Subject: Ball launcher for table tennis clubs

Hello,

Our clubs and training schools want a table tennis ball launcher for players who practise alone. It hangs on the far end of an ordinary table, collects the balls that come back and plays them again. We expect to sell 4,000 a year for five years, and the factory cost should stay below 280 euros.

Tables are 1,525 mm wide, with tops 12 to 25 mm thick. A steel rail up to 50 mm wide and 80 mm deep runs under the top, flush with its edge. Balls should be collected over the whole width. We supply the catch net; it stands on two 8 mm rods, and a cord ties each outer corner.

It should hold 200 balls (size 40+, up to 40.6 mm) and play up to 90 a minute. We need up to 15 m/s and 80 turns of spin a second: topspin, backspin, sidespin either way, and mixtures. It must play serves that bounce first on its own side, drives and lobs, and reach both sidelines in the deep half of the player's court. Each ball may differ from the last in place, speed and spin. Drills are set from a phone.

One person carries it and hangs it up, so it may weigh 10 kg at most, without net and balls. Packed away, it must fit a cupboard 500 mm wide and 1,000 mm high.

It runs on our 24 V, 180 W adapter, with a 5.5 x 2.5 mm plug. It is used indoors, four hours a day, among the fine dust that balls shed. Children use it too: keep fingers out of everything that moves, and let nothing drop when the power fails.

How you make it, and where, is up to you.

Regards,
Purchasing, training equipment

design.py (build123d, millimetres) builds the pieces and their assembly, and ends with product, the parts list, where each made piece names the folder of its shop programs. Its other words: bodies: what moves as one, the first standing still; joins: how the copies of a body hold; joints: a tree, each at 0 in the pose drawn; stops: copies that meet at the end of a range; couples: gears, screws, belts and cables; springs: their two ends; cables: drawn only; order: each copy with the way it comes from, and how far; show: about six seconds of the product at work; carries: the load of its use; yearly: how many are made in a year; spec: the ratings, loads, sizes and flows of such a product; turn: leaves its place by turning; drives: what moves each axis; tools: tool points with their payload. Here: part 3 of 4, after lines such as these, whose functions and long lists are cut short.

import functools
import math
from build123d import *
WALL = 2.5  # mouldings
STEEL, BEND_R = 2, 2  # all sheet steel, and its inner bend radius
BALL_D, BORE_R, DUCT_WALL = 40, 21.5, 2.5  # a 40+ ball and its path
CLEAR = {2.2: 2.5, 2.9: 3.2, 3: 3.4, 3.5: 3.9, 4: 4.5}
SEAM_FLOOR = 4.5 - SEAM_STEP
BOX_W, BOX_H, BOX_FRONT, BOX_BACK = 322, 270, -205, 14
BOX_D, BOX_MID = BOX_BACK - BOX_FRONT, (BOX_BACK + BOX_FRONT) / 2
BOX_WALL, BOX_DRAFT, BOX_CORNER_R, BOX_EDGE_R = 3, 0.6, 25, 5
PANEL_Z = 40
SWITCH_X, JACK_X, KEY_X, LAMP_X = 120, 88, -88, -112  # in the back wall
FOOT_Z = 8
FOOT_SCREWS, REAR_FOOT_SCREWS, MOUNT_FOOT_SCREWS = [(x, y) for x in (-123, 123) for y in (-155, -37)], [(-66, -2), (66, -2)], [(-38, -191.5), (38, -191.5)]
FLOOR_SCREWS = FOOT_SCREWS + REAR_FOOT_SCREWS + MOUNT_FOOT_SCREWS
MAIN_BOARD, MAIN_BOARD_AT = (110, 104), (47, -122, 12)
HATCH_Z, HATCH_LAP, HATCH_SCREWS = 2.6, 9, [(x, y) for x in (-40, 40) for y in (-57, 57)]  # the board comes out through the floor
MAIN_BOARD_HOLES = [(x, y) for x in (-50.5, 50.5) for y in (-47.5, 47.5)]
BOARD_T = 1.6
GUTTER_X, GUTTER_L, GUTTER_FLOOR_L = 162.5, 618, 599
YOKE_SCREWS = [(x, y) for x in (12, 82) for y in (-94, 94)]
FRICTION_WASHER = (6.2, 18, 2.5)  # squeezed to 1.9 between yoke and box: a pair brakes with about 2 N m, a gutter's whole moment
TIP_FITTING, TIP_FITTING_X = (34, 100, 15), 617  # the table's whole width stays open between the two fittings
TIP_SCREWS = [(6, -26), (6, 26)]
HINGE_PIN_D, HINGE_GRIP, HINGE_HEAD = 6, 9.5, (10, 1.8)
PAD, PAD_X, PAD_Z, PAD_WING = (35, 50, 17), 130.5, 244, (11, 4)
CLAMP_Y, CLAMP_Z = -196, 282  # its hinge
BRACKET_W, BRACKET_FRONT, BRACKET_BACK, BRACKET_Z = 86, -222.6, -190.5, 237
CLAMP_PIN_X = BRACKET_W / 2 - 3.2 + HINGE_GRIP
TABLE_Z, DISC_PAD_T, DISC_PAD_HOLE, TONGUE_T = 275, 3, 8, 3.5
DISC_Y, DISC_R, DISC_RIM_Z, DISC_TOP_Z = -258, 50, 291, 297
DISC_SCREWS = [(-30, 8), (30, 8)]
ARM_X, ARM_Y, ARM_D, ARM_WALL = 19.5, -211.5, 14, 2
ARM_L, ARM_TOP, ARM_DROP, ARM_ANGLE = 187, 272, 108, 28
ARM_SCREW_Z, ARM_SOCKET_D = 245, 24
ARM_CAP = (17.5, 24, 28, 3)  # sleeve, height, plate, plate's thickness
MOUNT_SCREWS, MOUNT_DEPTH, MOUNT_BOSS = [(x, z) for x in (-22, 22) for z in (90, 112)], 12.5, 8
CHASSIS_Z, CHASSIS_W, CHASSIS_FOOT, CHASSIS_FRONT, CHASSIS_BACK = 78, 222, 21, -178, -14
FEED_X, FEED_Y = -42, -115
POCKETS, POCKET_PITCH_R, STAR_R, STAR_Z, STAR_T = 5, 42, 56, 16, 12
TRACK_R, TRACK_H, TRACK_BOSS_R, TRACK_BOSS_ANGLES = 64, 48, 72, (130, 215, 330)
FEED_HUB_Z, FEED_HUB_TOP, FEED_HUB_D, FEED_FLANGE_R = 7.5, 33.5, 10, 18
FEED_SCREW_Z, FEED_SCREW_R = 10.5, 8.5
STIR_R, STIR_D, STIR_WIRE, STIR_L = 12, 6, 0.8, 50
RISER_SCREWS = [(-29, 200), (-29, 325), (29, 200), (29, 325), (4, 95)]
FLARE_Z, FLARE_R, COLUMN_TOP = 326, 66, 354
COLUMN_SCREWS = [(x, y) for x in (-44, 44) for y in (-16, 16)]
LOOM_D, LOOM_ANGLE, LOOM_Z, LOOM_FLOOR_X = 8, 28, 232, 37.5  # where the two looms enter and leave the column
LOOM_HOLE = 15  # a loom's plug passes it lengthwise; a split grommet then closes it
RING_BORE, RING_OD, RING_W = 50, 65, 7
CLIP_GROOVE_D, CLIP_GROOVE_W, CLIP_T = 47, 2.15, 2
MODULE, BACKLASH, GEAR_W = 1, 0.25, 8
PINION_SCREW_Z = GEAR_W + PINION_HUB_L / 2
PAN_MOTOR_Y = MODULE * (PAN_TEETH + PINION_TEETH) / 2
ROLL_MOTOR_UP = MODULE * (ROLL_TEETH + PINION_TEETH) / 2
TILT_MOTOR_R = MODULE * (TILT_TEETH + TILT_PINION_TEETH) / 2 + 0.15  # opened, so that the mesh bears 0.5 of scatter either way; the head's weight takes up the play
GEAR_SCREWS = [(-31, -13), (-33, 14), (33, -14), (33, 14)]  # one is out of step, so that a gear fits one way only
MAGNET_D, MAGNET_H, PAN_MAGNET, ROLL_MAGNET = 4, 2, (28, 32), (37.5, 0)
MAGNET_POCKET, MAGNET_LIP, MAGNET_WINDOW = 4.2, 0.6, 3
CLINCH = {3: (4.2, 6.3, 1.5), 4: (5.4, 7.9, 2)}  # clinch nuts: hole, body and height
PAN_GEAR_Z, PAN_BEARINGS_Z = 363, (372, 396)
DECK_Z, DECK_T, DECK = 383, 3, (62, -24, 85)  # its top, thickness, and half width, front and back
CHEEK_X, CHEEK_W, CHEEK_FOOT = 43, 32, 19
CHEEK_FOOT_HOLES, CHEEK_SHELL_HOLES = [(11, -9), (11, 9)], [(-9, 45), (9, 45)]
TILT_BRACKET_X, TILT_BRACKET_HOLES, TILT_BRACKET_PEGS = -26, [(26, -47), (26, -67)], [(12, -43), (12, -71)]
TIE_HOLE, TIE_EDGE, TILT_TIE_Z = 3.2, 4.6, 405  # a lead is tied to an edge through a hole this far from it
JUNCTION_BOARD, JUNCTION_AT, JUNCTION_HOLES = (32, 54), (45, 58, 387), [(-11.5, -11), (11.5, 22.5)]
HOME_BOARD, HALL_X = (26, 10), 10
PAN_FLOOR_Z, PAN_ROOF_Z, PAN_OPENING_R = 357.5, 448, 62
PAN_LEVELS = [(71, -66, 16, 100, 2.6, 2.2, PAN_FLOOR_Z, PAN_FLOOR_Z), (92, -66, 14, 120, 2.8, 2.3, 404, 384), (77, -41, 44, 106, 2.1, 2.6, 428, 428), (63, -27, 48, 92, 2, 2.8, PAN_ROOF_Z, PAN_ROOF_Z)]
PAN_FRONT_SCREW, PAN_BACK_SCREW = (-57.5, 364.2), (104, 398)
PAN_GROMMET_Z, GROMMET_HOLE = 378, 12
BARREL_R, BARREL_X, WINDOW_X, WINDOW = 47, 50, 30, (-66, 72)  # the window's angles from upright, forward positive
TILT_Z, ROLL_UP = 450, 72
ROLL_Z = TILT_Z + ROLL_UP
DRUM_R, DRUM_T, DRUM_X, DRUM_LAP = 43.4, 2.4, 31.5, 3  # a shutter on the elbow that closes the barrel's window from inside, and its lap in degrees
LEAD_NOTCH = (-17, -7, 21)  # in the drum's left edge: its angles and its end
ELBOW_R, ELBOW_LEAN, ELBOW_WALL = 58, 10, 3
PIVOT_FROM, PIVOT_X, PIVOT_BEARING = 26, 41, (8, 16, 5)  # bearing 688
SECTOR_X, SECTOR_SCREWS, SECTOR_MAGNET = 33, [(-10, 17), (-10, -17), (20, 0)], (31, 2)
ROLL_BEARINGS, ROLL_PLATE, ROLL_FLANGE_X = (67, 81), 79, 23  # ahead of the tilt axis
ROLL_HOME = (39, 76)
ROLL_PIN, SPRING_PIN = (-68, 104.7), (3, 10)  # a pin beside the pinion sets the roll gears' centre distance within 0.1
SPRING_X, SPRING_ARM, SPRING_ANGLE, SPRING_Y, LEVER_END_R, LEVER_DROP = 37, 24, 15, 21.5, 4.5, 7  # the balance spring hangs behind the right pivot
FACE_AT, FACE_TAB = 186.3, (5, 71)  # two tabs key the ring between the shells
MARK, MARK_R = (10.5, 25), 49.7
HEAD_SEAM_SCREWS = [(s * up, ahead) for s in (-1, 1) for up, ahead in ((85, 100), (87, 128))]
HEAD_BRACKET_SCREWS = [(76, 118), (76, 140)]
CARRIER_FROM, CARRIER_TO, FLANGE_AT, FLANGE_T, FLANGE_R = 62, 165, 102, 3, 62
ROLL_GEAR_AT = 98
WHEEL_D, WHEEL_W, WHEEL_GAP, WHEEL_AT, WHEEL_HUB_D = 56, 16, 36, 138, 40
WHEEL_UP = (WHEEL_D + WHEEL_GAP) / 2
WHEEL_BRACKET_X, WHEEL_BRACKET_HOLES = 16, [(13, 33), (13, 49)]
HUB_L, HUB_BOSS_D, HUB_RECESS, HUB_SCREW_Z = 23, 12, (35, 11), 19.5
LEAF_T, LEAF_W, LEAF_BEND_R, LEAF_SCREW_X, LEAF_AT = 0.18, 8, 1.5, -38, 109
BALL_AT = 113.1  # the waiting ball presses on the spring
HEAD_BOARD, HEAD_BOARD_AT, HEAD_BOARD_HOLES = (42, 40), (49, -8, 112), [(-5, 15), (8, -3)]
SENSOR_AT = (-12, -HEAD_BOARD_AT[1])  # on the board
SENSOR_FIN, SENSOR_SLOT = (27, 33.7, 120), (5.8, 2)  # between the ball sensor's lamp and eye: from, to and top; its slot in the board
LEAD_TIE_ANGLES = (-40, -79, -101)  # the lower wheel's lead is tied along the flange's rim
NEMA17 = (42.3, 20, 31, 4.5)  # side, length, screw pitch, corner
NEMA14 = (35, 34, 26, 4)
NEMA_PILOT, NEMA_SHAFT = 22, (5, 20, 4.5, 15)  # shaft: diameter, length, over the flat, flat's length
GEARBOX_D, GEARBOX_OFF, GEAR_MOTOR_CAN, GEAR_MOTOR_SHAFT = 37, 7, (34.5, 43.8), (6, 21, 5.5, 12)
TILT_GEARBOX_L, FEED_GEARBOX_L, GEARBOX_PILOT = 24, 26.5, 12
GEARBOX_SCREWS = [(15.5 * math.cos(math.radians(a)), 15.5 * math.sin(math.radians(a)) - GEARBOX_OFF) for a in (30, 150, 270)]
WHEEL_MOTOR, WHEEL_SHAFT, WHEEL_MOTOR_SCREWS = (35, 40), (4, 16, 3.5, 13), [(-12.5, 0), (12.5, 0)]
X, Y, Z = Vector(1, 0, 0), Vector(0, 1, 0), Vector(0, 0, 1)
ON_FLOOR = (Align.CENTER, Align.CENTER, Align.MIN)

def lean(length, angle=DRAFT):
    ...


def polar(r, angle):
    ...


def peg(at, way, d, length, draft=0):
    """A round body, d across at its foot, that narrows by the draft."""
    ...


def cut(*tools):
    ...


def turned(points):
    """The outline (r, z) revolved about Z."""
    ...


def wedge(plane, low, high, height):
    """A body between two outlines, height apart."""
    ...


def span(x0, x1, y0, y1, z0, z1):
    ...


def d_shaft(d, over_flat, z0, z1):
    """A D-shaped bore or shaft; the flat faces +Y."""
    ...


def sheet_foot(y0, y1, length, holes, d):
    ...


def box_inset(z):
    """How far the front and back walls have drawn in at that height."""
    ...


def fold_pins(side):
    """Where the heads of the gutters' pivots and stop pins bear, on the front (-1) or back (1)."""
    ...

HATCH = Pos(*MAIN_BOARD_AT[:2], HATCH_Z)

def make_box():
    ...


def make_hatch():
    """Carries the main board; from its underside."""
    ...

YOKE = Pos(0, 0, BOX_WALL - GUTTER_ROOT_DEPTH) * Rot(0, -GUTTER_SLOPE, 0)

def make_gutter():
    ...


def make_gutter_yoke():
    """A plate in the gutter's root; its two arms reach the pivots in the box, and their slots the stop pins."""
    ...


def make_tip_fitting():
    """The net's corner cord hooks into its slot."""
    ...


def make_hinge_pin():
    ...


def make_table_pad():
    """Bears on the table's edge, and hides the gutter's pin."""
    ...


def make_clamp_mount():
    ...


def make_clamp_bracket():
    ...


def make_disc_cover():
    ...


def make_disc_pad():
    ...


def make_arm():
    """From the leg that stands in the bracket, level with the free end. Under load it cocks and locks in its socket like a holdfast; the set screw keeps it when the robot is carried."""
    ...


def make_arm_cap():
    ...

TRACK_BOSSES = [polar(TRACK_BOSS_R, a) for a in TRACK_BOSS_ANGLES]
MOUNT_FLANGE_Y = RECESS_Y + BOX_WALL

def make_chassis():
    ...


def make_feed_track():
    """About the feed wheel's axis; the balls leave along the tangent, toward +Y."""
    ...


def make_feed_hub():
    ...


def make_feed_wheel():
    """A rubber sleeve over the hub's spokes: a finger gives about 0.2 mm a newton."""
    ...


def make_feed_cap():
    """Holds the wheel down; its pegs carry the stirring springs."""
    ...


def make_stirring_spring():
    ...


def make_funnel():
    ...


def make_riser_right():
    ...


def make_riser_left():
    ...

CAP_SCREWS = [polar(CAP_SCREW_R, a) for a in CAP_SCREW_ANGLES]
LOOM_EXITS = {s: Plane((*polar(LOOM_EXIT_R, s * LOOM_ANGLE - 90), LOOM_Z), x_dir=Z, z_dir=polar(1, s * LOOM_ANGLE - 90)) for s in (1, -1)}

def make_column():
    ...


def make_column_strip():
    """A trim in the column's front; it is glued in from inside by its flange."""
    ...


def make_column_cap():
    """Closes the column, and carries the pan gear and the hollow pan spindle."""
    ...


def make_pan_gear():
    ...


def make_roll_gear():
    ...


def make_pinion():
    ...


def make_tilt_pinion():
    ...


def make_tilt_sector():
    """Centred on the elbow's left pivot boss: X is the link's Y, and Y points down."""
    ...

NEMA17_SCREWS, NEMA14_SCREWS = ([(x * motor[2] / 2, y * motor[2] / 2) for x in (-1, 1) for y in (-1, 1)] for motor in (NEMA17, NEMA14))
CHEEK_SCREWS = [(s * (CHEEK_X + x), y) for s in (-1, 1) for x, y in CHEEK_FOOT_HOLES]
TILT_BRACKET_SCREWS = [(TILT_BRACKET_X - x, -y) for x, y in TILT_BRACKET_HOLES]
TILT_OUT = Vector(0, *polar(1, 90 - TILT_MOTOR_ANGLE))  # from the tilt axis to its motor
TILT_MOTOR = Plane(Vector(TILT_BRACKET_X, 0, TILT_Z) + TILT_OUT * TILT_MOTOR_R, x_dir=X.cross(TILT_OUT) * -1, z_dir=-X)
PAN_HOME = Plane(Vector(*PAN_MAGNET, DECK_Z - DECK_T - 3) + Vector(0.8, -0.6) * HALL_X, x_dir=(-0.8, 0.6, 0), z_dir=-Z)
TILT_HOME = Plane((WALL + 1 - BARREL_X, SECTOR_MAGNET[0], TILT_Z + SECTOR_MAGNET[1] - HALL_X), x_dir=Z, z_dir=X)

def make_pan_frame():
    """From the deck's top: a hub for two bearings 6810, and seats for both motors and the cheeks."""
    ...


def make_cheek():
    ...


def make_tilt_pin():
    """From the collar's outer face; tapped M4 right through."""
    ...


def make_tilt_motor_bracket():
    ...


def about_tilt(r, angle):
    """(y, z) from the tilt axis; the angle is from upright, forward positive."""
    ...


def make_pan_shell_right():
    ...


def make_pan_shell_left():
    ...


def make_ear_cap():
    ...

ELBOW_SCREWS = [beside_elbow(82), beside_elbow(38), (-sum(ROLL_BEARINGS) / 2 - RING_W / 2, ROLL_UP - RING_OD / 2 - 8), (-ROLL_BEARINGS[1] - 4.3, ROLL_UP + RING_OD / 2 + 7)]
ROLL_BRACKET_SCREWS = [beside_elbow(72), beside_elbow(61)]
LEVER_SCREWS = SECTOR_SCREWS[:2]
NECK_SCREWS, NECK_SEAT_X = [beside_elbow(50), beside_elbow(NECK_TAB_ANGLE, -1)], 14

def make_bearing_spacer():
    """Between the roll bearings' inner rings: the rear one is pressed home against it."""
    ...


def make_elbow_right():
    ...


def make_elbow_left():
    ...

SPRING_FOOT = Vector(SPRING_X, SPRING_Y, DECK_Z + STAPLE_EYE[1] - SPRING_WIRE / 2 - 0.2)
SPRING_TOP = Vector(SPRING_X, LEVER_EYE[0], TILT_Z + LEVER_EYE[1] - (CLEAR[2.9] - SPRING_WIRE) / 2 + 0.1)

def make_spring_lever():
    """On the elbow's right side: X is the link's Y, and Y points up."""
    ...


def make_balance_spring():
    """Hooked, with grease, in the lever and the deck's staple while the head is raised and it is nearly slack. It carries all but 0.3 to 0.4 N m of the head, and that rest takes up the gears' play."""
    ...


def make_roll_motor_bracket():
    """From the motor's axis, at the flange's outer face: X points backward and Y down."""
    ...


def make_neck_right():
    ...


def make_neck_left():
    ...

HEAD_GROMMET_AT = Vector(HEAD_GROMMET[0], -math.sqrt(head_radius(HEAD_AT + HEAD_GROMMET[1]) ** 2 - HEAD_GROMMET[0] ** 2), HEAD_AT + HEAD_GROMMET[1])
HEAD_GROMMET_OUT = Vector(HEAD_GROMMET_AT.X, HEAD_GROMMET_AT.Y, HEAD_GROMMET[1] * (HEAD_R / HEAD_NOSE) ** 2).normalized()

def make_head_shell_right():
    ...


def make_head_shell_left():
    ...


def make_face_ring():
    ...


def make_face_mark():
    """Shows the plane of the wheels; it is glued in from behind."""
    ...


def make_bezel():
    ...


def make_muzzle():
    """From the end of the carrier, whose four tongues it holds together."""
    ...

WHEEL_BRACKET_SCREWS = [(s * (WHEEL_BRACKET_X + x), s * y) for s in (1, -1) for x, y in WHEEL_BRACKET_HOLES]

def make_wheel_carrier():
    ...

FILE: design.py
def make_wheel_bracket():
    """From the roll axis, on the carrier's flange."""
    front, reach = FLANGE_AT + FLANGE_T, STEEL + BEND_R
    low, high, top, axle = 26, 56, HEAD_BRACKET_SCREWS[0][0] + 5, WHEEL_AT - front
    with BuildPart() as bracket:
        with BuildSketch(Plane.YZ) as plate:
            Polygon((low, reach), (high, reach), (high, 7.5), (top, 7.5), (top, axle + 9), (WHEEL_UP + 10, axle + 19), (low, axle + 19), align=None)
            fillet(plate.vertices().filter_by_position(Axis.Y, 6, 100), 3)
            with Locations((WHEEL_UP, axle)):
                Circle(6.6, mode=Mode.SUBTRACT)
                with Locations(*WHEEL_MOTOR_SCREWS):
                    Circle(CLEAR[3] / 2, mode=Mode.SUBTRACT)
            with Locations(*[(up, ahead - front) for up, ahead in HEAD_BRACKET_SCREWS]):
                Circle(CLINCH[3][0] / 2, mode=Mode.SUBTRACT)
        extrude(amount=STEEL)
        add(sheet_foot(low, high, 21, WHEEL_BRACKET_HOLES, CLINCH[3][0]))
    return bracket.part


def make_wheel_hub():
    with BuildPart() as hub:
        Cylinder(WHEEL_HUB_D / 2, WHEEL_W, align=ON_FLOOR)
        Cylinder(HUB_BOSS_D / 2, HUB_L, align=ON_FLOOR)
        chamfer([e for e in hub.edges().filter_by(GeomType.CIRCLE) if e.radius > HUB_BOSS_D or e.center().Z > WHEEL_W + 1], 0.5)
        Cylinder(HUB_RECESS[0] / 2, HUB_RECESS[1], align=ON_FLOOR, mode=Mode.SUBTRACT)
        cut(peg((0, 0, 0), Z, WHEEL_SHAFT[0], HUB_L), peg((0, 0, HUB_SCREW_Z), Y, 3, HUB_BOSS_D))  # reamed; tapped M3
    return hub.part


def make_tyre():
    """Microcellular polyurethane of TYRE_DENSITY, about 3 MPa: a ball squeezes it by a quarter and is gripped with 30 N, enough for 20 m/s."""
    with BuildPart() as tyre:
        Cylinder(WHEEL_D / 2, WHEEL_W, align=ON_FLOOR)
        Hole(WHEEL_HUB_D / 2 + 0.05)
    return tyre.part


LEAF_PATH = [(-4, 0), (8, 0), (21.5, 15), (20, 19)]  # the strip's middle: foot, root, crest and tip


def make_ball_spring():
    """Holds a ball back until the next one pushes it into the wheels; from its screw."""
    with BuildPart() as leaf:
        with BuildLine(Plane.XZ):
            FilletPolyline(*[(x, z + LEAF_T / 2) for x, z in LEAF_PATH], radius=LEAF_BEND_R + LEAF_T / 2)
        with BuildSketch(Plane((LEAF_PATH[0][0], 0, LEAF_T / 2), x_dir=Y, z_dir=X)):
            Rectangle(LEAF_W, LEAF_T)
        sweep()
        cut(peg((0, 0, -1), Z, CLEAR[2.9], 2))
    return leaf.part


# ---------------------------------------------------------------- circuit boards


def board(size, holes, screw):
    with BuildPart() as plate:
        with BuildSketch():
            Rectangle(*size)
            with Locations(*holes):
                Circle(CLEAR[screw] / 2, mode=Mode.SUBTRACT)
        extrude(amount=BOARD_T)
    return plate.part


def make_main_board():
    return board(MAIN_BOARD, MAIN_BOARD_HOLES, 2.9)


def make_junction_board():
    return board(JUNCTION_BOARD, JUNCTION_HOLES, 2.9)


def make_head_board():
    with BuildPart() as plate:
        add(board(HEAD_BOARD, HEAD_BOARD_HOLES, 2.9))
        with BuildSketch():
            with Locations((-HEAD_BOARD[0] / 2, SENSOR_AT[1])):
                SlotCenterToCenter(2 * SENSOR_SLOT[0], SENSOR_SLOT[1])
        extrude(amount=BOARD_T, mode=Mode.SUBTRACT)
    return plate.part


def make_home_board():
    return board(HOME_BOARD, [(0, 0)], 2.2)


# ---------------------------------------------------------------- bought parts


def make_screw(d, length, head, high):
    """A pan head screw with a cross recess."""
    with BuildPart() as screw:
        add(turned([(0, -length), (d * 0.35, -length), (d / 2, d * 0.2 - length), (d / 2, 0), (head / 2, 0), (head / 2, high * 0.55), (head * 0.3, high), (0, high)]))
        cut(span(-head / 4, head / 4, -0.35, 0.35, high / 2, high), span(-0.35, 0.35, -head / 4, head / 4, high / 2, high))
    return screw.part


def make_set_screw(d, length):
    with BuildPart() as screw:
        add(turned([(0, -length), (d * 0.38, -length), (d / 2, d * 0.12 - length), (d / 2, 0), (0, 0)]))
        with BuildSketch():
            RegularPolygon(d / 4, 6, major_radius=False)
        extrude(amount=-length * 0.4, mode=Mode.SUBTRACT)
    return screw.part


def make_ring(bore, outside, width):
    with BuildPart() as ring:
        Cylinder(outside / 2, width, align=ON_FLOOR)
        Hole(bore / 2)
        chamfer(ring.edges().filter_by(GeomType.CIRCLE), 0.25)
    return ring.part

def make_circlip():
    """DIN 471 50 x 2."""
    r = CLIP_GROOVE_D / 2
    with BuildPart() as clip:
        with BuildSketch():
            with Locations((0, 1)):
                Circle(r + 4.1)
            with Locations((-5.65, -r - 2), (5.65, -r - 2)):
                Rectangle(5, 10)
            Circle(r + 6.9, mode=Mode.INTERSECT)
            Circle(r, mode=Mode.SUBTRACT)
            Rectangle(6.3, 2 * r, align=(Align.CENTER, Align.MAX), mode=Mode.SUBTRACT)
            with Locations((-5.65, -27.3), (5.65, -27.3)):
                Circle(1.25, mode=Mode.SUBTRACT)
        extrude(amount=CLIP_T)
    return clip.part


def make_e_clip():
    """DIN 6799 5."""
    with BuildPart() as clip:
        with BuildSketch():
            Circle(5.5)
            Circle(2.5, mode=Mode.SUBTRACT)
            Rectangle(6, 4.1, align=(Align.MIN, Align.CENTER), mode=Mode.SUBTRACT)
        extrude(amount=0.7)
    return clip.part


def make_clinch_nut(d):
    shank, body, high = CLINCH[d]
    with BuildPart() as nut:
        add(turned([(d / 2, -0.9), (shank / 2, -0.9), (shank / 2, 0), (body / 2, 0), (body / 2, high), (d / 2, high)]))
    return nut.part


def make_cable_tie():
    """3.6 wide, drawn tight round a loom; its head points toward +X."""
    r = LOOM_D / 2
    with BuildPart() as tie:
        add([peg((0, 0, -1.8), Z, LOOM_D + 2.4, 3.6), span(r + 0.2, r + 4.8, -3.2, 3.2, -3.1, 3.1)])
        cut(peg((0, 0, -2), Z, LOOM_D, 4))
    return tie.part


def make_ball():
    """Size 40+."""
    with BuildPart() as ball:
        Sphere(BALL_D / 2)
        Sphere(BALL_D / 2 - 0.45, mode=Mode.SUBTRACT)
    return ball.part


def make_magnet():
    with BuildPart() as magnet:
        Cylinder(MAGNET_D / 2, MAGNET_H, align=ON_FLOOR)
    return magnet.part


def make_grommet(hole, flange):
    """For a wall of 3."""
    r, rim, bore = hole / 2, flange / 2, LOOM_D / 2
    with BuildPart() as grommet:
        add(turned([(bore, 2), (rim - 0.8, 2), (rim, 1), (rim, 0), (r, 0), (r, -3), (rim, -3), (rim, -4), (rim - 0.8, -5), (bore, -5)]))
    return grommet.part


def make_chassis_grommet():
    """Pushed into the sheet, cone first."""
    r, bore = LOOM_HOLE / 2, LOOM_D / 2
    with BuildPart() as grommet:
        add(turned([(bore, 2), (r + 0.7, 2), (r + 1.5, 1), (r + 1.5, 0), (r, 0), (r, -STEEL), (r + 0.8, -STEEL), (r - 0.4, -STEEL - 2), (bore, -STEEL - 2)]))
    return grommet.part


def make_lead_tie():
    """2.5 wide, through a hole at the origin and round a lead on the edge, which lies toward +X and runs along Y."""
    with BuildPart() as tie:
        add([span(0, TIE_EDGE + 5.8, -1.25, 1.25, -2.9, 2.9), span(TIE_EDGE + 4.9, TIE_EDGE + 8.5, -2.2, 2.2, -2, 2)])
        cut(span(0.95, TIE_EDGE + 4.9, -2, 2, -2, 2))
    return tie.part


def make_spring_pin():
    """ISO 8752."""
    d, length = SPRING_PIN
    with BuildPart() as pin:
        add(turned([(d * 0.3, 0), (d * 0.4, 0), (d / 2, 0.6), (d / 2, length - 0.6), (d * 0.4, length), (d * 0.3, length)]))
        cut(span(0, d, -0.15, 0.15, 0, length))
    return pin.part


def make_motor_shaft(shaft):
    d, length, over_flat, flat_l = shaft
    with BuildPart() as rotor:
        add([peg((0, 0, -6), Z, d, length - flat_l + 6), d_shaft(d, over_flat, length - flat_l, length)])
    return rotor.part


def make_stepper(motor, screws):
    side, length, _, corner = motor
    with BuildPart() as case:
        Box(side, side, length, align=(Align.CENTER, Align.CENTER, Align.MAX))
        chamfer(case.edges().filter_by(Axis.Z), corner)
        add([peg((0, 0, 0), Z, NEMA_PILOT, 2), span(-6, 6, -side / 2 - 3, -side / 2, -length, 5 - length)])
        cut(peg((0, 0, -6.2), Z, NEMA_SHAFT[0] + 0.2, 10), *[peg((x, y, 0), -Z, 3, 4.5) for x, y in screws])
    return case.part


def make_gear_motor(gearbox):
    with BuildPart() as case:
        add([peg((0, -GEARBOX_OFF, 0), -Z, GEARBOX_D, gearbox), peg((0, -GEARBOX_OFF, -gearbox), -Z, *GEAR_MOTOR_CAN), peg((0, 0, 0), Z, GEARBOX_PILOT, 6)])
        cut(peg((0, 0, -6.2), Z, GEAR_MOTOR_SHAFT[0] + 0.2, 14), *[peg((x, y, 0), -Z, 3, 3.6) for x, y in GEARBOX_SCREWS])
    return case.part


def make_wheel_motor():
    with BuildPart() as case:
        add([peg((0, 0, 0), -Z, *WHEEL_MOTOR), peg((0, 0, 0), Z, 13, 1.5)])
        cut(peg((0, 0, -6.2), Z, WHEEL_SHAFT[0] + 0.2, 10), *[peg((x, y, 0), -Z, 3, 5) for x, y in WHEEL_MOTOR_SCREWS])
    return case.part


def make_power_switch():
    with BuildPart() as switch:
        add([span(-10.5, 10.5, -7.5, 7.5, 0, 2), span(-9.5, 9.5, -6.35, 6.35, -11, 0), wedge(Plane.XZ.offset(-5), *[[(-8, 2), (8, 2), (8, 5), (0, 3)]] * 2, 10)])
        for s in (-1, 1):
            add([span(s * 3.5 - 0.4, s * 3.5 + 0.4, -2.4, 2.4, -17, -11), wedge(Plane.XZ.offset(-2), *[[(s * 9.5, -3.1), (s * 10.1, -3.1), (s * 9.5, -8)]] * 2, 4)])
    return switch.part


def make_panel_part(flange, neck, length, tags):
    """A socket, key or lamp that a nut holds from behind."""
    with BuildPart() as part:
        add([peg((0, 0, 0), Z, flange, 2), peg((0, 0, 0), -Z, neck, length)])
        add([span(x - 0.2, x + 0.2, -1.1, 1.1, -length - tags, -length) for x in (-2, 2)])
    return part.part


def make_power_socket():
    with BuildPart() as socket:
        add(make_panel_part(13.8, 12, 14, 4.5))
        cut(turned([(1.22, -8), (3.15, -8), (3.15, 2), (0, 2), (0, 0), (1.22, 0)]))
    return socket.part


def make_pairing_key():
    with BuildPart() as key:
        add([make_panel_part(10, 7, 12, 4), peg((0, 0, 2), Z, 4.5, 3)])
    return key.part


def make_lamp():
    with BuildPart() as lamp:
        add([make_panel_part(10, 8, 12, 4), peg((0, 0, 2), Z, 5, 1.5, 30)])
    return lamp.part


def make_panel_nut(d, across, high):
    with BuildPart() as nut:
        with BuildSketch():
            RegularPolygon(across / 2, 6, major_radius=False)
            Circle(d / 2, mode=Mode.SUBTRACT)
        extrude(amount=high)
    return nut.part


# ---------------------------------------------------------------- places


def at(point, way=Z, x_dir=None):
    return Location(Plane(point, x_dir=x_dir, z_dir=way))


def spots(place, points, z=0, way=Z):
    return [place * at((x, y, z), way) for x, y in points]


def on_wall(x, z, side, x_dir=X):
    """On the box's front (-1) or back (1)."""
    return at((x, BOX_MID + side * (BOX_D / 2 - box_inset(z)), z), (0, side, -lean(1, BOX_DRAFT)), x_dir)


SIDES = (1, -1)
WORLD = Location()
GUTTERS = [Pos(s * GUTTER_X, BOX_MID, BOX_H) * Rot(0, 0, 90 - 90 * s) for s in SIDES]
CLAMP = Pos(0, DISC_Y, TABLE_Z + DISC_PAD_T)
ARMS = [Pos(s * ARM_X, ARM_Y, ARM_TOP) * Rot(0, 0, s * (90 - ARM_ANGLE) - 90) for s in SIDES]
FOLD_PINS = [at(fold_pins(w)[k], Y * w) for k in range(4) for w in (-1, 1)]
PINS = FOLD_PINS[:4] + [at((s * CLAMP_PIN_X, CLAMP_Y, CLAMP_Z), X * s) for s in SIDES] + FOLD_PINS[4:]
FEED = Pos(FEED_X, FEED_Y, CHASSIS_Z)
FEED_MOTOR = FEED * Pos(0, 0, -STEEL) * Rot(0, 0, -90)
PAN_GEAR = Pos(0, 0, PAN_GEAR_Z)
PAN_MOTOR = at((0, PAN_MOTOR_Y, DECK_Z), -Z, X)
PAN_ROTOR = PAN_MOTOR * Rot(0, 0, 180)
CHEEKS = [Pos(s * CHEEK_X, 0, DECK_Z) * Rot(0, 0, 90 - 90 * s) for s in SIDES]
TILT = Pos(0, 0, TILT_Z)
SECTOR = at((-SECTOR_X, 0, TILT_Z), -X, Y)
LEVER = at((SPRING_X - STEEL / 2, 0, TILT_Z), X, Y)
HEAD = Pos(0, 0, ROLL_Z) * Rot(90, 0, 0)
ROLL_GEAR = HEAD * Pos(0, 0, ROLL_GEAR_AT) * Rot(180, 0, 0)
ROLL_MOTOR = HEAD * Pos(0, ROLL_MOTOR_UP, ROLL_PLATE - STEEL) * Rot(0, 0, -90)
PINIONS = [PAN_ROTOR * Pos(0, 0, DECK_Z - PAN_GEAR_Z) * Rot(0, 180, 0), ROLL_MOTOR * Pos(0, 0, ROLL_GEAR_AT - ROLL_PLATE + STEEL) * Rot(0, 180, 0), Location(TILT_MOTOR) * Pos(0, 0, SECTOR_X + TILT_BRACKET_X)]
FEED_HUB = FEED * Rot(0, 0, 90)
HALVES = [HEAD, HEAD * Rot(0, 0, 180)]
WHEEL_MOTORS = [half * at((WHEEL_BRACKET_X + STEEL, WHEEL_UP, WHEEL_AT), -X, Y) for half in HALVES]
WHEELS = [motor * Pos(0, 0, WHEEL_BRACKET_X + STEEL + WHEEL_W / 2) * Rot(0, 180, 0) for motor in WHEEL_MOTORS]
HOME_BOARDS = [Location(PAN_HOME), Location(TILT_HOME), at((ROLL_HOME[0], -ROLL_HOME[1], ROLL_Z), X, -Y)]
RINGS = [Pos(0, 0, z) for z in PAN_BEARINGS_Z] + [HEAD * Pos(0, 0, ahead) for ahead in ROLL_BEARINGS]
PIVOTS = [at((s * PIVOT_X, 0, TILT_Z), X * -s) for s in SIDES]
PANEL = [on_wall(x, PANEL_Z, 1) for x in (SWITCH_X, JACK_X, KEY_X, LAMP_X)]
BEHIND = Pos(0, 0, -BOX_WALL) * Rot(180, 0, 0)
PAN_GROMMET_Y = PAN_LEVELS[0][1] + (PAN_LEVELS[1][1] - PAN_LEVELS[0][1]) * (PAN_GROMMET_Z - PAN_FLOOR_Z) / (PAN_LEVELS[1][6] - PAN_FLOOR_Z)
TIE_BACK = 3.1  # a tie behind the grommet at each end of a loom takes the pull on it
TIES = [*[at((s * LOOM_FLOOR_X, 0, CHASSIS_Z - STEEL - 2 - TIE_BACK), Z, X * -s) for s in SIDES], at((0, PAN_GROMMET_Y + 5 + TIE_BACK, PAN_GROMMET_Z), Y, Z), HEAD * at(HEAD_GROMMET_AT - HEAD_GROMMET_OUT * (5 + TIE_BACK), HEAD_GROMMET_OUT)]
TILT_TIE = at((TILT_BRACKET_X - STEEL / 2, TILT_OUT.Y * (TILT_MOTOR_R + GEARBOX_OFF) - GEARBOX_D / 2 - 1.5 + TIE_EDGE, TILT_TIE_Z), X, -Y)
LEAD_TIES = [TILT_TIE, *[HEAD * Rot(0, 0, a) * Pos(FLANGE_R - TIE_EDGE, 0, FLANGE_AT + FLANGE_T / 2) for a in LEAD_TIE_ANGLES]]


def on_flat(place, shaft, z, length):
    """Of a set screw whose tip bears on the shaft's flat."""
    return place * at((0, shaft[2] - shaft[0] / 2 + length, z), Y)


# Sockets on the boards, from each board's middle
MAIN_SOCKETS = {"pan": (-30, 44), "head": (-4, 44), "power": (38, 44), "panel": (20, 44), "feed": (-48, 20)}
JUNCTION_SOCKETS = {"loom": (3, -20), "tilt": (6, -7), "pan": (-8, 1), "roll": (8, 1), "pan home": (9, 8), "roll home": (9, 15), "tilt home": (-7, 15)}
HEAD_SOCKETS = {"loom": (-8, -13), "upper": (11, 14), "lower": (11, 6.5)}

if __name__ == "__main__":
    tapping = {size: make_screw(*size, *{2.2: (4.2, 1.8), 2.9: (5.5, 2.4), 3.5: (6.6, 2.9)}[size[0]]) for size in ((2.2, 6.5), (2.9, 6.5), (2.9, 8), (2.9, 9.5), (2.9, 13), (3.5, 9.5), (3.5, 13))}
    machine = {size: make_screw(*size, *{3: (5.6, 2.4), 4: (8, 3.1)}[size[0]]) for size in ((3, 5), (3, 6), (3, 8), (3, 10), (4, 8))}
    gutter, yoke, tip_fitting, hinge_pin, e_clip, table_pad = make_gutter(), make_gutter_yoke(), make_tip_fitting(), make_hinge_pin(), make_e_clip(), make_table_pad()
    arm, arm_cap, spring, cheek, tilt_pin, ear_cap = make_arm(), make_arm_cap(), make_stirring_spring(), make_cheek(), make_tilt_pin(), make_ear_cap()
    small_gear, home_board, face_mark, wheel_bracket, wheel_hub, tyre = make_pinion(), make_home_board(), make_face_mark(), make_wheel_bracket(), make_wheel_hub(), make_tyre()
    inner_ring, outer_ring, circlip = make_ring(RING_BORE, 55.2, RING_W), make_ring(55.6, RING_OD, RING_W), make_circlip()
    pivot_inner, pivot_outer = make_ring(PIVOT_BEARING[0], 10.6, PIVOT_BEARING[2]), make_ring(11, *PIVOT_BEARING[1:])
    gear_shaft, stepper_shaft, wheel_motor, wheel_shaft = make_motor_shaft(GEAR_MOTOR_SHAFT), make_motor_shaft(NEMA_SHAFT), make_wheel_motor(), make_motor_shaft(WHEEL_SHAFT)
    clinch_nut, small_nut, tie = make_clinch_nut(4), make_clinch_nut(3), make_cable_tie()
    magnet, split_grommet, chassis_grommet, arm_screw, hub_screw = make_magnet(), make_grommet(LOOM_HOLE, LOOM_HOLE + 3), make_chassis_grommet(), make_set_screw(4, 4), make_set_screw(3, 4)
    friction_washer, lead_tie = make_ring(*FRICTION_WASHER), make_lead_tie()
    assembly = Compound(children=[
        WORLD * make_box(),  # Box-1
        *[place * gutter for place in GUTTERS],  # Gutter
        *[place * YOKE * yoke for place in GUTTERS],  # Gutter yoke
        *[p * clinch_nut for place in GUTTERS for p in spots(place * YOKE, YOKE_SCREWS, STEEL)],  # Yoke nut
        *[p * machine[4, 8] for place in GUTTERS for p in spots(place * YOKE, YOKE_SCREWS, -BOX_WALL, -Z)],  # Yoke screw
        *[place * Pos(TIP_FITTING_X, 0) * tip_fitting for place in GUTTERS],  # Tip fitting
        *[p * tapping[2.9, 9.5] for place in GUTTERS for p in spots(place * Pos(TIP_FITTING_X, 0), TIP_SCREWS, -BOX_WALL, -Z)],  # Tip screw
        *[place * hinge_pin for place in PINS],  # Hinge pin
        *[place * Pos(0, 0, -HINGE_GRIP - 0.72) * e_clip for place in PINS],  # E-clip
        *[place * Pos(0, 0, STEEL - HINGE_GRIP - 0.3) * friction_washer for place in PINS[:4]],  # Friction washer
        *[on_wall(s * PAD_X, PAD_Z, -1, X * s) * table_pad for s in SIDES],  # Table pad
        WORLD * make_clamp_mount(),  # Clamp mount-1
        *[at((x, MOUNT_FLANGE_Y + STEEL, z), Y) * machine[4, 8] for x, z in MOUNT_SCREWS],  # Mount screw
        CLAMP * make_clamp_bracket(),  # Clamp bracket-1
        CLAMP * make_disc_cover(),  # Disc cover-1
        *[p * tapping[2.9, 9.5] for p in spots(CLAMP, DISC_SCREWS, 0, -Z)],  # Disc screw
        CLAMP * Pos(0, 0, -DISC_PAD_T) * make_disc_pad(),  # Disc pad-1
        *[place * arm for place in ARMS],  # Arm
        *[place * Pos(ARM_L, 0, ARM_CAP[3] - ARM_CAP[1]) * arm_cap for place in ARMS],  # Arm cap
        *[at((s * ARM_X, ARM_Y - ARM_D / 2 - 4, ARM_SCREW_Z), -Y) * arm_screw for s in SIDES],  # Arm screw
        HATCH * make_hatch(),  # Hatch-1
        *[p * tapping[2.9, 9.5] for p in spots(HATCH, HATCH_SCREWS, 0, -Z)],  # Hatch screw
        Pos(MAIN_BOARD_AT) * make_main_board(),  # Main board-1
        *[p * tapping[2.9, 8] for p in spots(Pos(MAIN_BOARD_AT), MAIN_BOARD_HOLES, BOARD_T)],  # Main board screw
        PANEL[0] * make_power_switch(),  # Power switch-1
        PANEL[1] * make_power_socket(),  # Power socket-1
        PANEL[1] * BEHIND * make_panel_nut(12, 14, 4.3),  # Socket nut-1
        PANEL[2] * make_pairing_key(),  # Pairing key-1
        PANEL[2] * BEHIND * make_panel_nut(7, 10, 2),  # Key nut-1
        PANEL[3] * make_lamp(),  # Lamp-1
        PANEL[3] * BEHIND * make_panel_nut(8, 11, 3),  # Lamp nut-1
        Pos(0, 0, CHASSIS_Z) * make_chassis(),  # Chassis-1
        *[p * clinch_nut for p in spots(WORLD, FOOT_SCREWS + REAR_FOOT_SCREWS, FOOT_Z + STEEL)],  # Clinch nut
        *[p * machine[4, 8] for p in spots(WORLD, FLOOR_SCREWS, FOOT_Z - BOX_WALL, -Z)],  # Foot screw
        FEED_MOTOR * make_gear_motor(FEED_GEARBOX_L),  # Feed motor-1
        FEED_MOTOR * Rot(0, 0, 180) * gear_shaft,  # Feed motor shaft-1
        *[p * machine[3, 5] for p in spots(FEED_MOTOR, GEARBOX_SCREWS, STEEL)],  # Feed motor screw
        FEED * make_feed_track(),  # Feed track-1
        *[p * tapping[2.9, 13] for p in spots(FEED, TRACK_BOSSES, -STEEL, -Z)],  # Track screw
        FEED_HUB * make_feed_hub(),  # Feed hub-1
        on_flat(FEED_HUB, GEAR_MOTOR_SHAFT, FEED_SCREW_Z, 6) * make_set_screw(3, 6),  # Feed hub screw-1
        FEED_HUB * Pos(0, 0, STAR_Z) * make_feed_wheel(),  # Feed wheel-1
        FEED * Pos(0, 0, STAR_Z + STAR_T) * make_feed_cap(),  # Feed cap-1
        FEED * Pos(0, 0, FEED_HUB_TOP + WALL) * tapping[2.9, 13],  # Feed cap screw-1
        *[p * spring for p in spots(FEED, [polar(STIR_R, 120 * k) for k in range(3)], FEED_HUB_TOP + WALL)],  # Stirring spring
        FEED * Pos(0, 0, TRACK_H) * make_funnel(),  # Funnel-1
        *[p * tapping[2.9, 13] for p in spots(FEED, TRACK_BOSSES, TRACK_H + 3)],  # Funnel screw
        WORLD * make_riser_right(),  # Riser right-1
        WORLD * make_riser_left(),  # Riser left-1
        *[at((DUCT_WALL, y, z), X) * tapping[2.9, 9.5] for y, z in RISER_SCREWS],  # Riser screw
        WORLD * make_column(),  # Column-1
        WORLD * make_column_strip(),  # Column strip-1
        *[p * tapping[3.5, 13] for p in spots(WORLD, COLUMN_SCREWS, CHASSIS_Z - STEEL, -Z)],  # Column screw
        Pos(0, 0, COLUMN_TOP) * make_column_cap(),  # Column cap-1
        *[p * tapping[2.9, 9.5] for p in spots(WORLD, CAP_SCREWS, COLUMN_TOP + WALL)],  # Cap screw
        PAN_GEAR * make_pan_gear(),  # Pan gear-1
        *[p * tapping[2.9, 9.5] for place in (PAN_GEAR, ROLL_GEAR) for p in spots(place, GEAR_SCREWS, WALL)],  # Gear screw
        *[place * Pos(x, y, GEAR_W - MAGNET_LIP - MAGNET_H) * magnet for place, (x, y) in ((PAN_GEAR, PAN_MAGNET), (SECTOR, (SECTOR_MAGNET[0], -SECTOR_MAGNET[1])), (ROLL_GEAR, ROLL_MAGNET))],  # Magnet
        *[place * inner_ring for place in RINGS],  # Bearing inner ring
        *[place * outer_ring for place in RINGS],  # Bearing outer ring
        RINGS[2] * Pos(0, 0, RING_W) * make_bearing_spacer(),  # Bearing spacer-1
        *[place * circlip for place in (RINGS[1] * Pos(0, 0, RING_W), RINGS[2] * Pos(0, 0, -CLIP_T))],  # Circlip
        Pos(0, 0, DECK_Z) * make_pan_frame(),  # Pan frame-1
        PAN_MOTOR * make_stepper(NEMA17, NEMA17_SCREWS),  # Pan motor-1
        PAN_ROTOR * stepper_shaft,  # Pan motor shaft-1
        *[p * machine[3, 6] for p in spots(PAN_MOTOR, NEMA17_SCREWS, DECK_T)],  # Pan motor screw
        *[place * small_gear for place in PINIONS[:2]],  # Pinion
        *[on_flat(place, shaft, PINION_SCREW_Z, 4) * hub_screw for place, shaft in zip(PINIONS, (NEMA_SHAFT, NEMA_SHAFT, GEAR_MOTOR_SHAFT))],  # Pinion screw
        *[place * home_board for place in HOME_BOARDS],  # Home board
        *[place * Pos(0, 0, BOARD_T) * tapping[2.2, 6.5] for place in HOME_BOARDS],  # Home board screw
        Pos(JUNCTION_AT) * make_junction_board(),  # Junction board-1
        *[p * tapping[2.9, 8] for p in spots(Pos(JUNCTION_AT), JUNCTION_HOLES, BOARD_T)],  # Junction screw
        Pos(TILT_BRACKET_X, 0, DECK_Z) * Rot(0, 0, 180) * make_tilt_motor_bracket(),  # Tilt motor bracket-1
        Location(TILT_MOTOR) * make_gear_motor(TILT_GEARBOX_L),  # Tilt motor-1
        Location(TILT_MOTOR) * gear_shaft,  # Tilt motor shaft-1
        *[p * machine[3, 5] for p in spots(Location(TILT_MOTOR), GEARBOX_SCREWS, STEEL)],  # Tilt motor screw
        PINIONS[2] * make_tilt_pinion(),  # Tilt pinion-1
        *[place * cheek for place in CHEEKS],  # Cheek
        *[at((s * CHEEK_X, y, DECK_Z + z), X * -s) * small_nut for s in SIDES for y, z in CHEEK_SHELL_HOLES],  # Cheek nut
        *[p * tapping[3.5, 9.5] for p in spots(WORLD, CHEEK_SCREWS + TILT_BRACKET_SCREWS, DECK_Z + STEEL)],  # Deck screw
        *[at((s * CHEEK_X, 0, TILT_Z), X * -s) * tilt_pin for s in SIDES],  # Tilt pin
        *[at((s * (CHEEK_X + STEEL), 0, TILT_Z), X * s) * machine[4, 8] for s in SIDES],  # Tilt pin screw
        *[place * pivot_inner for place in PIVOTS],  # Pivot inner ring
        *[place * pivot_outer for place in PIVOTS],  # Pivot outer ring
        WORLD * make_pan_shell_right(),  # Pan shell right-1
        WORLD * make_pan_shell_left(),  # Pan shell left-1
        *[at((s * BARREL_X, y, DECK_Z + z), X * s) * machine[3, 10] for s in SIDES for y, z in CHEEK_SHELL_HOLES],  # Pan shell screw
        *[at((s * SEAM_FLOOR, *spot), X * s) * tapping[2.9, 13] for s, spot in zip(SIDES, (PAN_BACK_SCREW, PAN_FRONT_SCREW))],  # Pan seam screw
        *[at((s * BARREL_X, 0, TILT_Z), X * s, Z * -s) * ear_cap for s in SIDES],  # Ear cap
        at((0, PAN_GROMMET_Y, PAN_GROMMET_Z), -Y) * make_grommet(GROMMET_HOLE, GROMMET_HOLE + 4),  # Grommet-1
        *[place * split_grommet for place in (*map(Location, LOOM_EXITS.values()), HEAD * at(HEAD_GROMMET_AT, HEAD_GROMMET_OUT))],  # Split grommet
        *[Pos(s * LOOM_FLOOR_X, 0, CHASSIS_Z) * chassis_grommet for s in SIDES],  # Chassis grommet
        *[place * tie for place in TIES],  # Cable tie
        *[place * lead_tie for place in LEAD_TIES],  # Lead tie
        TILT * make_elbow_right(),  # Elbow right-1
        TILT * make_elbow_left(),  # Elbow left-1
        *[TILT * at((ELBOW_WALL, y, z), X) * tapping[2.9, 9.5] for y, z in ELBOW_SCREWS],  # Elbow screw
        LEVER * make_spring_lever(),  # Spring lever-1
        *[p * tapping[2.9, 9.5] for p in spots(LEVER, LEVER_SCREWS, STEEL)],  # Lever screw
        at(SPRING_FOOT, SPRING_TOP - SPRING_FOOT, X) * make_balance_spring(),  # Balance spring-1
        SECTOR * make_tilt_sector(),  # Tilt sector-1
        *[p * tapping[2.9, 9.5] for p in spots(SECTOR, [(y, -z) for y, z in SECTOR_SCREWS], WALL + 0.5)],  # Sector screw
        at((ROLL_FLANGE_X, -ROLL_PLATE, ROLL_Z + ROLL_MOTOR_UP), -X, Y) * make_roll_motor_bracket(),  # Roll motor bracket-1
        *[TILT * at((ROLL_FLANGE_X, y, z), X) * tapping[2.9, 13] for y, z in ROLL_BRACKET_SCREWS],  # Roll bracket screw
        TILT * at((ROLL_FLANGE_X + 2, *ROLL_PIN), -X) * make_spring_pin(),  # Roll bracket pin-1
        ROLL_MOTOR * make_stepper(NEMA14, NEMA14_SCREWS),  # Roll motor-1
        ROLL_MOTOR * stepper_shaft,  # Roll motor shaft-1
        *[p * machine[3, 5] for p in spots(ROLL_MOTOR, NEMA14_SCREWS, STEEL)],  # Roll motor screw
        TILT * make_neck_right(),  # Neck right-1
        TILT * make_neck_left(),  # Neck left-1
        *[TILT * at((s * (NECK_SEAT_X + WALL), y, z), X * s) * tapping[2.9, 9.5] for s in SIDES for y, z in NECK_SCREWS],  # Neck screw
        HEAD * make_wheel_carrier(),  # Wheel carrier-1
        ROLL_GEAR * make_roll_gear(),  # Roll gear-1
        *[half * Pos(WHEEL_BRACKET_X, 0, FLANGE_AT + FLANGE_T) * wheel_bracket for half in HALVES],  # Wheel bracket
        *[p * small_nut for p in spots(HEAD, WHEEL_BRACKET_SCREWS, FLANGE_AT + FLANGE_T + STEEL) + [HEAD * at((WHEEL_BRACKET_X, up, ahead), -X) for up, ahead in HEAD_BRACKET_SCREWS]],  # Bracket nut
        *[p * machine[3, 8] for p in spots(HEAD, WHEEL_BRACKET_SCREWS, FLANGE_AT, -Z)],  # Wheel bracket screw
        *[place * wheel_motor for place in WHEEL_MOTORS],  # Wheel motor
        *[place * wheel_shaft for place in WHEEL_MOTORS],  # Wheel motor shaft
        *[p * machine[3, 6] for place in WHEEL_MOTORS for p in spots(place, WHEEL_MOTOR_SCREWS, STEEL)],  # Wheel motor screw
        *[place * wheel_hub for place in WHEELS],  # Wheel hub
        *[on_flat(place, WHEEL_SHAFT, HUB_SCREW_Z, 4) * hub_screw for place in WHEELS],  # Hub screw
        *[place * tyre for place in WHEELS],  # Tyre
        HEAD * Pos(LEAF_SCREW_X, 0, LEAF_AT) * make_ball_spring(),  # Ball spring-1
        HEAD * Pos(LEAF_SCREW_X, 0, LEAF_AT + LEAF_T) * tapping[2.9, 6.5],  # Ball spring screw-1
        HEAD * Pos(0, BALL_D / 2 - BORE_R + 0.08, BALL_AT) * make_ball(),  # Ball-1
        HEAD * Pos(HEAD_BOARD_AT) * make_head_board(),  # Head board-1
        *[p * tapping[2.9, 8] for p in spots(HEAD * Pos(HEAD_BOARD_AT), HEAD_BOARD_HOLES, BOARD_T)],  # Head board screw
        HEAD * Pos(0, 0, CARRIER_TO) * make_muzzle(),  # Muzzle-1
        HEAD * Pos(0, 0, FACE_AT) * make_bezel(),  # Bezel-1

        HEAD * Pos(0, 0, FACE_AT) * make_face_ring(),  # Face ring-1
        *[half * Pos(0, MARK_R, FACE_AT) * face_mark for half in HALVES],  # Face mark
        HEAD * make_head_shell_right(),  # Head shell right-1
        HEAD * make_head_shell_left(),  # Head shell left-1
        *[HEAD * at((WHEEL_BRACKET_X + STEEL + 3, up, ahead), X) * machine[3, 8] for up, ahead in HEAD_BRACKET_SCREWS],  # Head shell screw
        *[HEAD * at((SEAM_FLOOR, up, ahead), X) * tapping[2.9, 13] for up, ahead in HEAD_SEAM_SCREWS],  # Head seam screw
    ])


# ---------------------------------------------------------------- product


def each(name, last, first=1):
    return [f"{name}-{k}" for k in range(first, last + 1)]


def ones(*names):
    return [f"{name}-1" for name in names]


def made(material, finish, *names, **more):
    return {name: {"folder": name.lower().replace(" ", "_"), "material": material, "finish": finish, **more} for name in names}


def bought(what, *names, **more):
    return {name: {"bought": what, **more} for name in names}


def thread(d, pitch, start, end, male=False):
    return {"male": male, "d": d, "pitch": pitch, "from": list(start), "to": list(end)}


def motor(what, name, grams, finish, screws, depth):
    return {**bought(what, name, material="steel", finish=finish, grams=grams - 3, threads=[thread(3, 0.5, (x, y, 0), (x, y, -depth)) for x, y in screws]), **bought(what, name + " shaft", material="steel", finish="ground steel", grams=3)}


def panel_part(what, name, nut, d, pitch, length, high, finish):
    return {**bought(what, name, material="brass", finish=finish, grams=3, threads=[thread(d, pitch, (0, 0, 0), (0, 0, -length), True)]), **bought(f"panel nut M{d} x {pitch}", nut, material="brass", finish="nickel", grams=round(high * d / 22, 1), threads=[thread(d, pitch, (0, 0, 0), (0, 0, high))])}


def put(copies, way=None, travel=20):
    return {"put": [copies] if isinstance(copies, str) else copies, **({"from": list(way), "travel": travel} if way is not None else {})}


def tied(copies):
    return {"put": copies, "in_place": "tied"}


def sideways(place):
    return (place * Pos(Y)).position - place.position


def group(name, *steps):
    return {"group": name, "steps": list(steps)}


def hinge(name, on, point, axis, reach=None, **more):
    return {"name": name, "type": "hinge", "on": on, "moves": name, "at": list(point), "axis": list(axis), **({"range": reach} if reach else {}), **more}


def cable(d, finish, *stations):
    """Stations are (body, x, y, z, direction); a sharp turn gets one more, on the arc between its ends."""
    given, through = [(body, Vector(*point), Vector(way).normalized()) for body, *point, way in stations], []
    for (body, p, come), (other, q, go) in zip(given, given[1:] + given[-1:]):
        through.append((body, p, come))
        if body == other and (turn := come.get_angle(go)) > 60:
            pull = (q - p).length / math.cos(math.radians(turn / 4)) ** 2
            through.append((body, (p + q) / 2 + (come - go) * (pull / 8), ((q - p) * 6 - (come + go) * pull).normalized()))
    return {"d": d, "finish": finish, "through": [[body, [round(v, 2) for v in point], [round(v, 3) for v in way]] for body, point, way in through]}


def sensor_lead(board_at, *stations):
    """Plus, signal and minus side by side, 1 mm apart as in the plug."""
    across, cores = sideways(board_at), {-1: [], 0: [], 1: []}
    for body, *point, way in stations:
        way = Vector(way).normalized()
        across = (across - way * across.dot(way)).normalized()
        for k, core in cores.items():
            core.append((body, *(Vector(*point) + across * k), way))
    return [cable(0.9, f"{colour} plastic", *core) for colour, core in zip(("red", "yellow", "black"), cores.values())]


def plug(place, xy, z, dx=0, dy=0):
    return tuple((place * Pos(xy[0] + dx, xy[1] + dy, z)).position)


WHITE, BLUE = "#e9e9ec plastic", "#86aed0 plastic"
MAIN, JUNCTION, HEAD_PCB = Pos(MAIN_BOARD_AT), Pos(JUNCTION_AT), HEAD * Pos(HEAD_BOARD_AT)
HEAD_EXIT, HEAD_OUT = (HEAD * Pos(HEAD_GROMMET_AT)).position, Vector(HEAD_GROMMET_OUT.X, -HEAD_GROMMET_OUT.Z, HEAD_GROMMET_OUT.Y)
GEAR_MOTOR = "gear motor 37 mm, 24 V, {} rpm, {} N m, encoder"


def service_loop(socket, out, back):
    """A loom's turn over the main board: forward at one x, and back at the other."""
    (x, y, z), r = plug(MAIN, MAIN_SOCKETS[socket], 12), abs(back - out) / 2
    return [("frame", x, y, z, Z), ("frame", x + (out - x) / 3, y - 26, z + 26, ((out - x) / 45, -1, 0)), ("frame", out, -140, z + 26, -Y), ("frame", (out + back) / 2, -140 - r, z + 23, (back - out, 0, -4)), ("frame", back, -140, z + 20, Y)]


def lead_loop(socket, high, dx):
    """A wire's turn under the chassis."""
    x, y, z = plug(MAIN, MAIN_SOCKETS[socket], high, dx=dx)
    return [("frame", x, y, 71, -Y), ("frame", x, -150, 72, -Y), ("frame", x, -157, 65, -Z), ("frame", x, -150, 58, Y), ("frame", x, y - 16, 58, Y), ("frame", x, y, 42, -Z), ("frame", x, y, z, -Z)]


def over_tilt_joint(lane):
    """Through the drum's notch, down the side away from the spring, and through the tie."""
    y, z = about_tilt(DRUM_R - DRUM_T / 2, sum(LEAD_NOTCH[:2]) / 2)
    return [("tilt", -23.5 - 3.8 * lane, y, TILT_Z + z, (0, 0.2, -1)), ("tilt", -23.5 - 3.8 * lane, 25, 469, (0, 0.8, -1)), ("pan", -21 - 3.8 * lane, 30, 440, (0, -0.2, -1)), ("pan", -24 - 3.4 * lane, 27.5 - 2 * lane, 422, (-0.2, 0.1, -1)), ("pan", *plug(TILT_TIE, (TIE_EDGE + 1.9 + 2.1 * lane, 0), 0), (-0.1, 0, -1))]


def loom_in_column(side):
    x, hole = side * LOOM_FLOOR_X, LOOM_EXITS[side]
    return [("frame", x, 0, CHASSIS_Z - 11, Z), ("frame", x, 0, CHASSIS_Z + 25, Z), ("frame", side * 28, -17, LOOM_Z - 76, (-side * 0.35, -0.35, 1)), ("frame", *(hole.offset(-26.8).origin - Z * 25), Z), *[("frame", *hole.offset(out).origin, hole.z_dir) for out in (-1.8, 3)]]


product = {
    "name": "Table tennis serving robot",
    "yearly": 4000,
    "pieces": {
        **made("ABS", WHITE, "Box", "Hatch", "Gutter", "Tip fitting", "Disc cover", "Feed track", "Feed cap", "Funnel", "Column", "Pan shell right", "Pan shell left", "Ear cap", "Neck right", "Neck left", "Head shell right", "Head shell left", "Bezel"),
        **made("ABS", "black plastic", "Muzzle"),
        **made("PC", BLUE, "Face ring", "Column strip"),
        **made("PC", "#dbe4ee plastic", "Face mark"),
        **made("PA6-GF30", "#d8d8d6 plastic", "Column cap"),
        **made("PA6-GF30", "#2b2b2e plastic", "Pan frame", "Elbow right", "Elbow left", "Wheel carrier"),
        **made("PA6-GF30", "#2b2b2e plastic", "Feed hub", threads=[thread(3, 0.5, (0, FEED_SCREW_R, FEED_SCREW_Z), (0, GEAR_MOTOR_SHAFT[0] / 2, FEED_SCREW_Z))]),
        **made("acetal (POM)", "white plastic", "Riser right", "Riser left"),
        **made("acetal (POM)", "white plastic", "Pan gear", "Roll gear", "Tilt sector", set=True),
        **made("free-cutting steel 11SMnPb30", "blackened steel", "Pinion", "Tilt pinion"),
        **made("rubber NR", "#59565a rubber", "Table pad"),
        **made("rubber NR", "black rubber", "Arm cap", "Disc pad", "Feed wheel"),
        **made("foam", "#3a3a3c rubber", "Tyre"),
        **made("aluminium A380", "#e9e9ec paint", "Clamp bracket", threads=[thread(4, 0.7, (s * ARM_X, BRACKET_FRONT - DISC_Y, ARM_SCREW_Z - TABLE_Z - DISC_PAD_T), (s * ARM_X, ARM_Y - ARM_D / 2 - DISC_Y, ARM_SCREW_Z - TABLE_Z - DISC_PAD_T)) for s in SIDES]),
        **made("aluminium A380", "#e9e9ec paint", "Clamp mount"),
        **made("structural steel S355", "#2e2c2e paint", "Arm"),
        **made("galvanised steel DX51D", "zinc steel", "Chassis", "Cheek", "Tilt motor bracket", "Roll motor bracket", "Wheel bracket", "Spring lever"),
        **made("spring steel", "blackened spring steel", "Balance spring"),
        **made("steel DC01", "#e9e9ec paint", "Gutter yoke"),
        **made("cold-heading steel C10C", "zinc steel", "Hinge pin"),
        **made("stainless steel 303", "stainless steel", "Tilt pin"),
        **made("aluminium 6061-T6", "aluminium", "Wheel hub", "Bearing spacer"),
        **made("stainless steel 304", "stainless steel", "Stirring spring"),
        **made("stainless spring steel 301", "stainless steel", "Ball spring", flexible=True),
        **made("FR4", "green", "Main board", "Junction board", "Head board", "Home board"),
        **motor(GEAR_MOTOR.format(35, 0.7), "Feed motor", 192, "zinc steel", GEARBOX_SCREWS, 3.6),
        **motor(GEAR_MOTOR.format(50, 0.65), "Tilt motor", 177, "zinc steel", GEARBOX_SCREWS, 3.6),
        **motor("NEMA 17 pancake stepper motor, 20 long, 1 A, 0.14 N m", "Pan motor", 130, "black paint", NEMA17_SCREWS, 4.5),
        **motor("NEMA 14 hybrid stepper motor, 34 long, 0.8 A, 0.18 N m", "Roll motor", 170, "black paint", NEMA14_SCREWS, 4.5),
        **motor("brushless motor 35 x 40 with built-in Hall driver and short-circuit brake, 24 V 40 W, 2.7 A current limit, 10000 rpm, 0.04 N m", "Wheel motor", 135, "black paint", WHEEL_MOTOR_SCREWS, 5),
        **bought("ball bearing 6810-2Z, 50 x 65 x 7", "Bearing inner ring", material="bearing steel", finish="ground steel", grams=21),
        **bought("ball bearing 6810-2Z, 50 x 65 x 7", "Bearing outer ring", material="bearing steel", finish="ground steel", grams=31),
        **bought("BEARING 688", "Pivot inner ring", "Pivot outer ring"),
        **bought("shaft circlip DIN 471 50 x 2, groove 47 x 2.15", "Circlip", material="spring steel", finish="blackened spring steel", grams=9.8, flexible=True),
        **bought("table tennis ball 40+", "Ball", material="ABS", finish="white plastic", grams=2.7, prop=True),
        **bought("DIN6799 5", "E-clip"),
        **bought("CLINCH M4", "Clinch nut", "Yoke nut"),
        **bought("CLINCH M3", "Cheek nut", "Bracket nut"),
        **bought("nylon cable tie 3.6 x 140, drawn on an 8 mm loom", "Cable tie", material="pa66", finish="black plastic", grams=0.3, flexible=True),
        **bought("nylon cable tie 2.5 x 100", "Lead tie", material="pa66", finish="black plastic", grams=0.1, flexible=True),
        **bought("rubber washer 6.2 x 18 x 2.5, EPDM 70", "Friction washer", material="rubber EPDM", finish="black rubber", grams=0.7),
        **bought("slotted spring pin ISO 8752 3 x 10", "Roll bracket pin", material="spring steel", finish="blackened spring steel", grams=0.3),
        **bought("MAGNET 4x2", "Magnet"),
        **bought("rubber grommet for a 12 mm hole, 12 x 8, 3 mm panel", "Grommet", material="rubber", finish="black rubber", grams=1, flexible=True),
        **bought("split rubber grommet for a 15 mm hole, 15 x 8, 3 mm panel", "Split grommet", material="rubber", finish="black rubber", grams=1.4, flexible=True),
        **bought("split push-in rubber grommet for a 15 mm hole, 8 mm bore, 2 mm panel", "Chassis grommet", material="rubber", finish="black rubber", grams=1.1, flexible=True),
        **bought("snap-in rocker switch 19 x 13, on-off, 10 A 24 V DC", "Power switch", material="pa6", finish="black plastic", grams=5),
        **panel_part("DC power jack 5.5 x 2.5, panel thread M12, 24 V 10 A", "Power socket", "Socket nut", 12, 1, 14, 4.3, "black plastic"),
        **panel_part("momentary push button, panel M7, 24 V 0.5 A", "Pairing key", "Key nut", 7, 0.75, 12, 2, "black plastic"),
        **panel_part("LED indicator lamp, panel M8, green, 2 V 5 mA", "Lamp", "Lamp nut", 8, 0.75, 12, 3, "chrome"),
        **bought("TAPPING 2.2x6.5", "Home board screw"),
        **bought("TAPPING 2.9x6.5", "Ball spring screw"),
        **bought("TAPPING 2.9x8", "Main board screw", "Junction screw", "Head board screw"),
        **bought("TAPPING 2.9x9.5", "Hatch screw", "Tip screw", "Disc screw", "Riser screw", "Cap screw", "Gear screw", "Elbow screw", "Sector screw", "Lever screw", "Neck screw"),
        **bought("TAPPING 2.9x13", "Track screw", "Feed cap screw", "Funnel screw", "Pan seam screw", "Roll bracket screw", "Head seam screw"),
        **bought("TAPPING 3.5x9.5", "Deck screw"),
        **bought("TAPPING 3.5x13", "Column screw"),
        # Machine screws and set screws have a locking patch.
        **bought("ISO7045 M3x5", "Feed motor screw", "Tilt motor screw", "Roll motor screw"),
        **bought("ISO7045 M3x6", "Pan motor screw", "Wheel motor screw"),
        **bought("ISO7045 M3x8", "Wheel bracket screw", "Head shell screw"),
        **bought("ISO7045 M3x10", "Pan shell screw"),
        **bought("ISO7045 M4x8", "Foot screw", "Mount screw", "Yoke screw", "Tilt pin screw"),
        **bought("ISO4026 M3x4", "Hub screw", "Pinion screw"),
        **bought("ISO4026 M3x6", "Feed hub screw"),
        **bought("ISO4026 M4x4", "Arm screw"),
    },
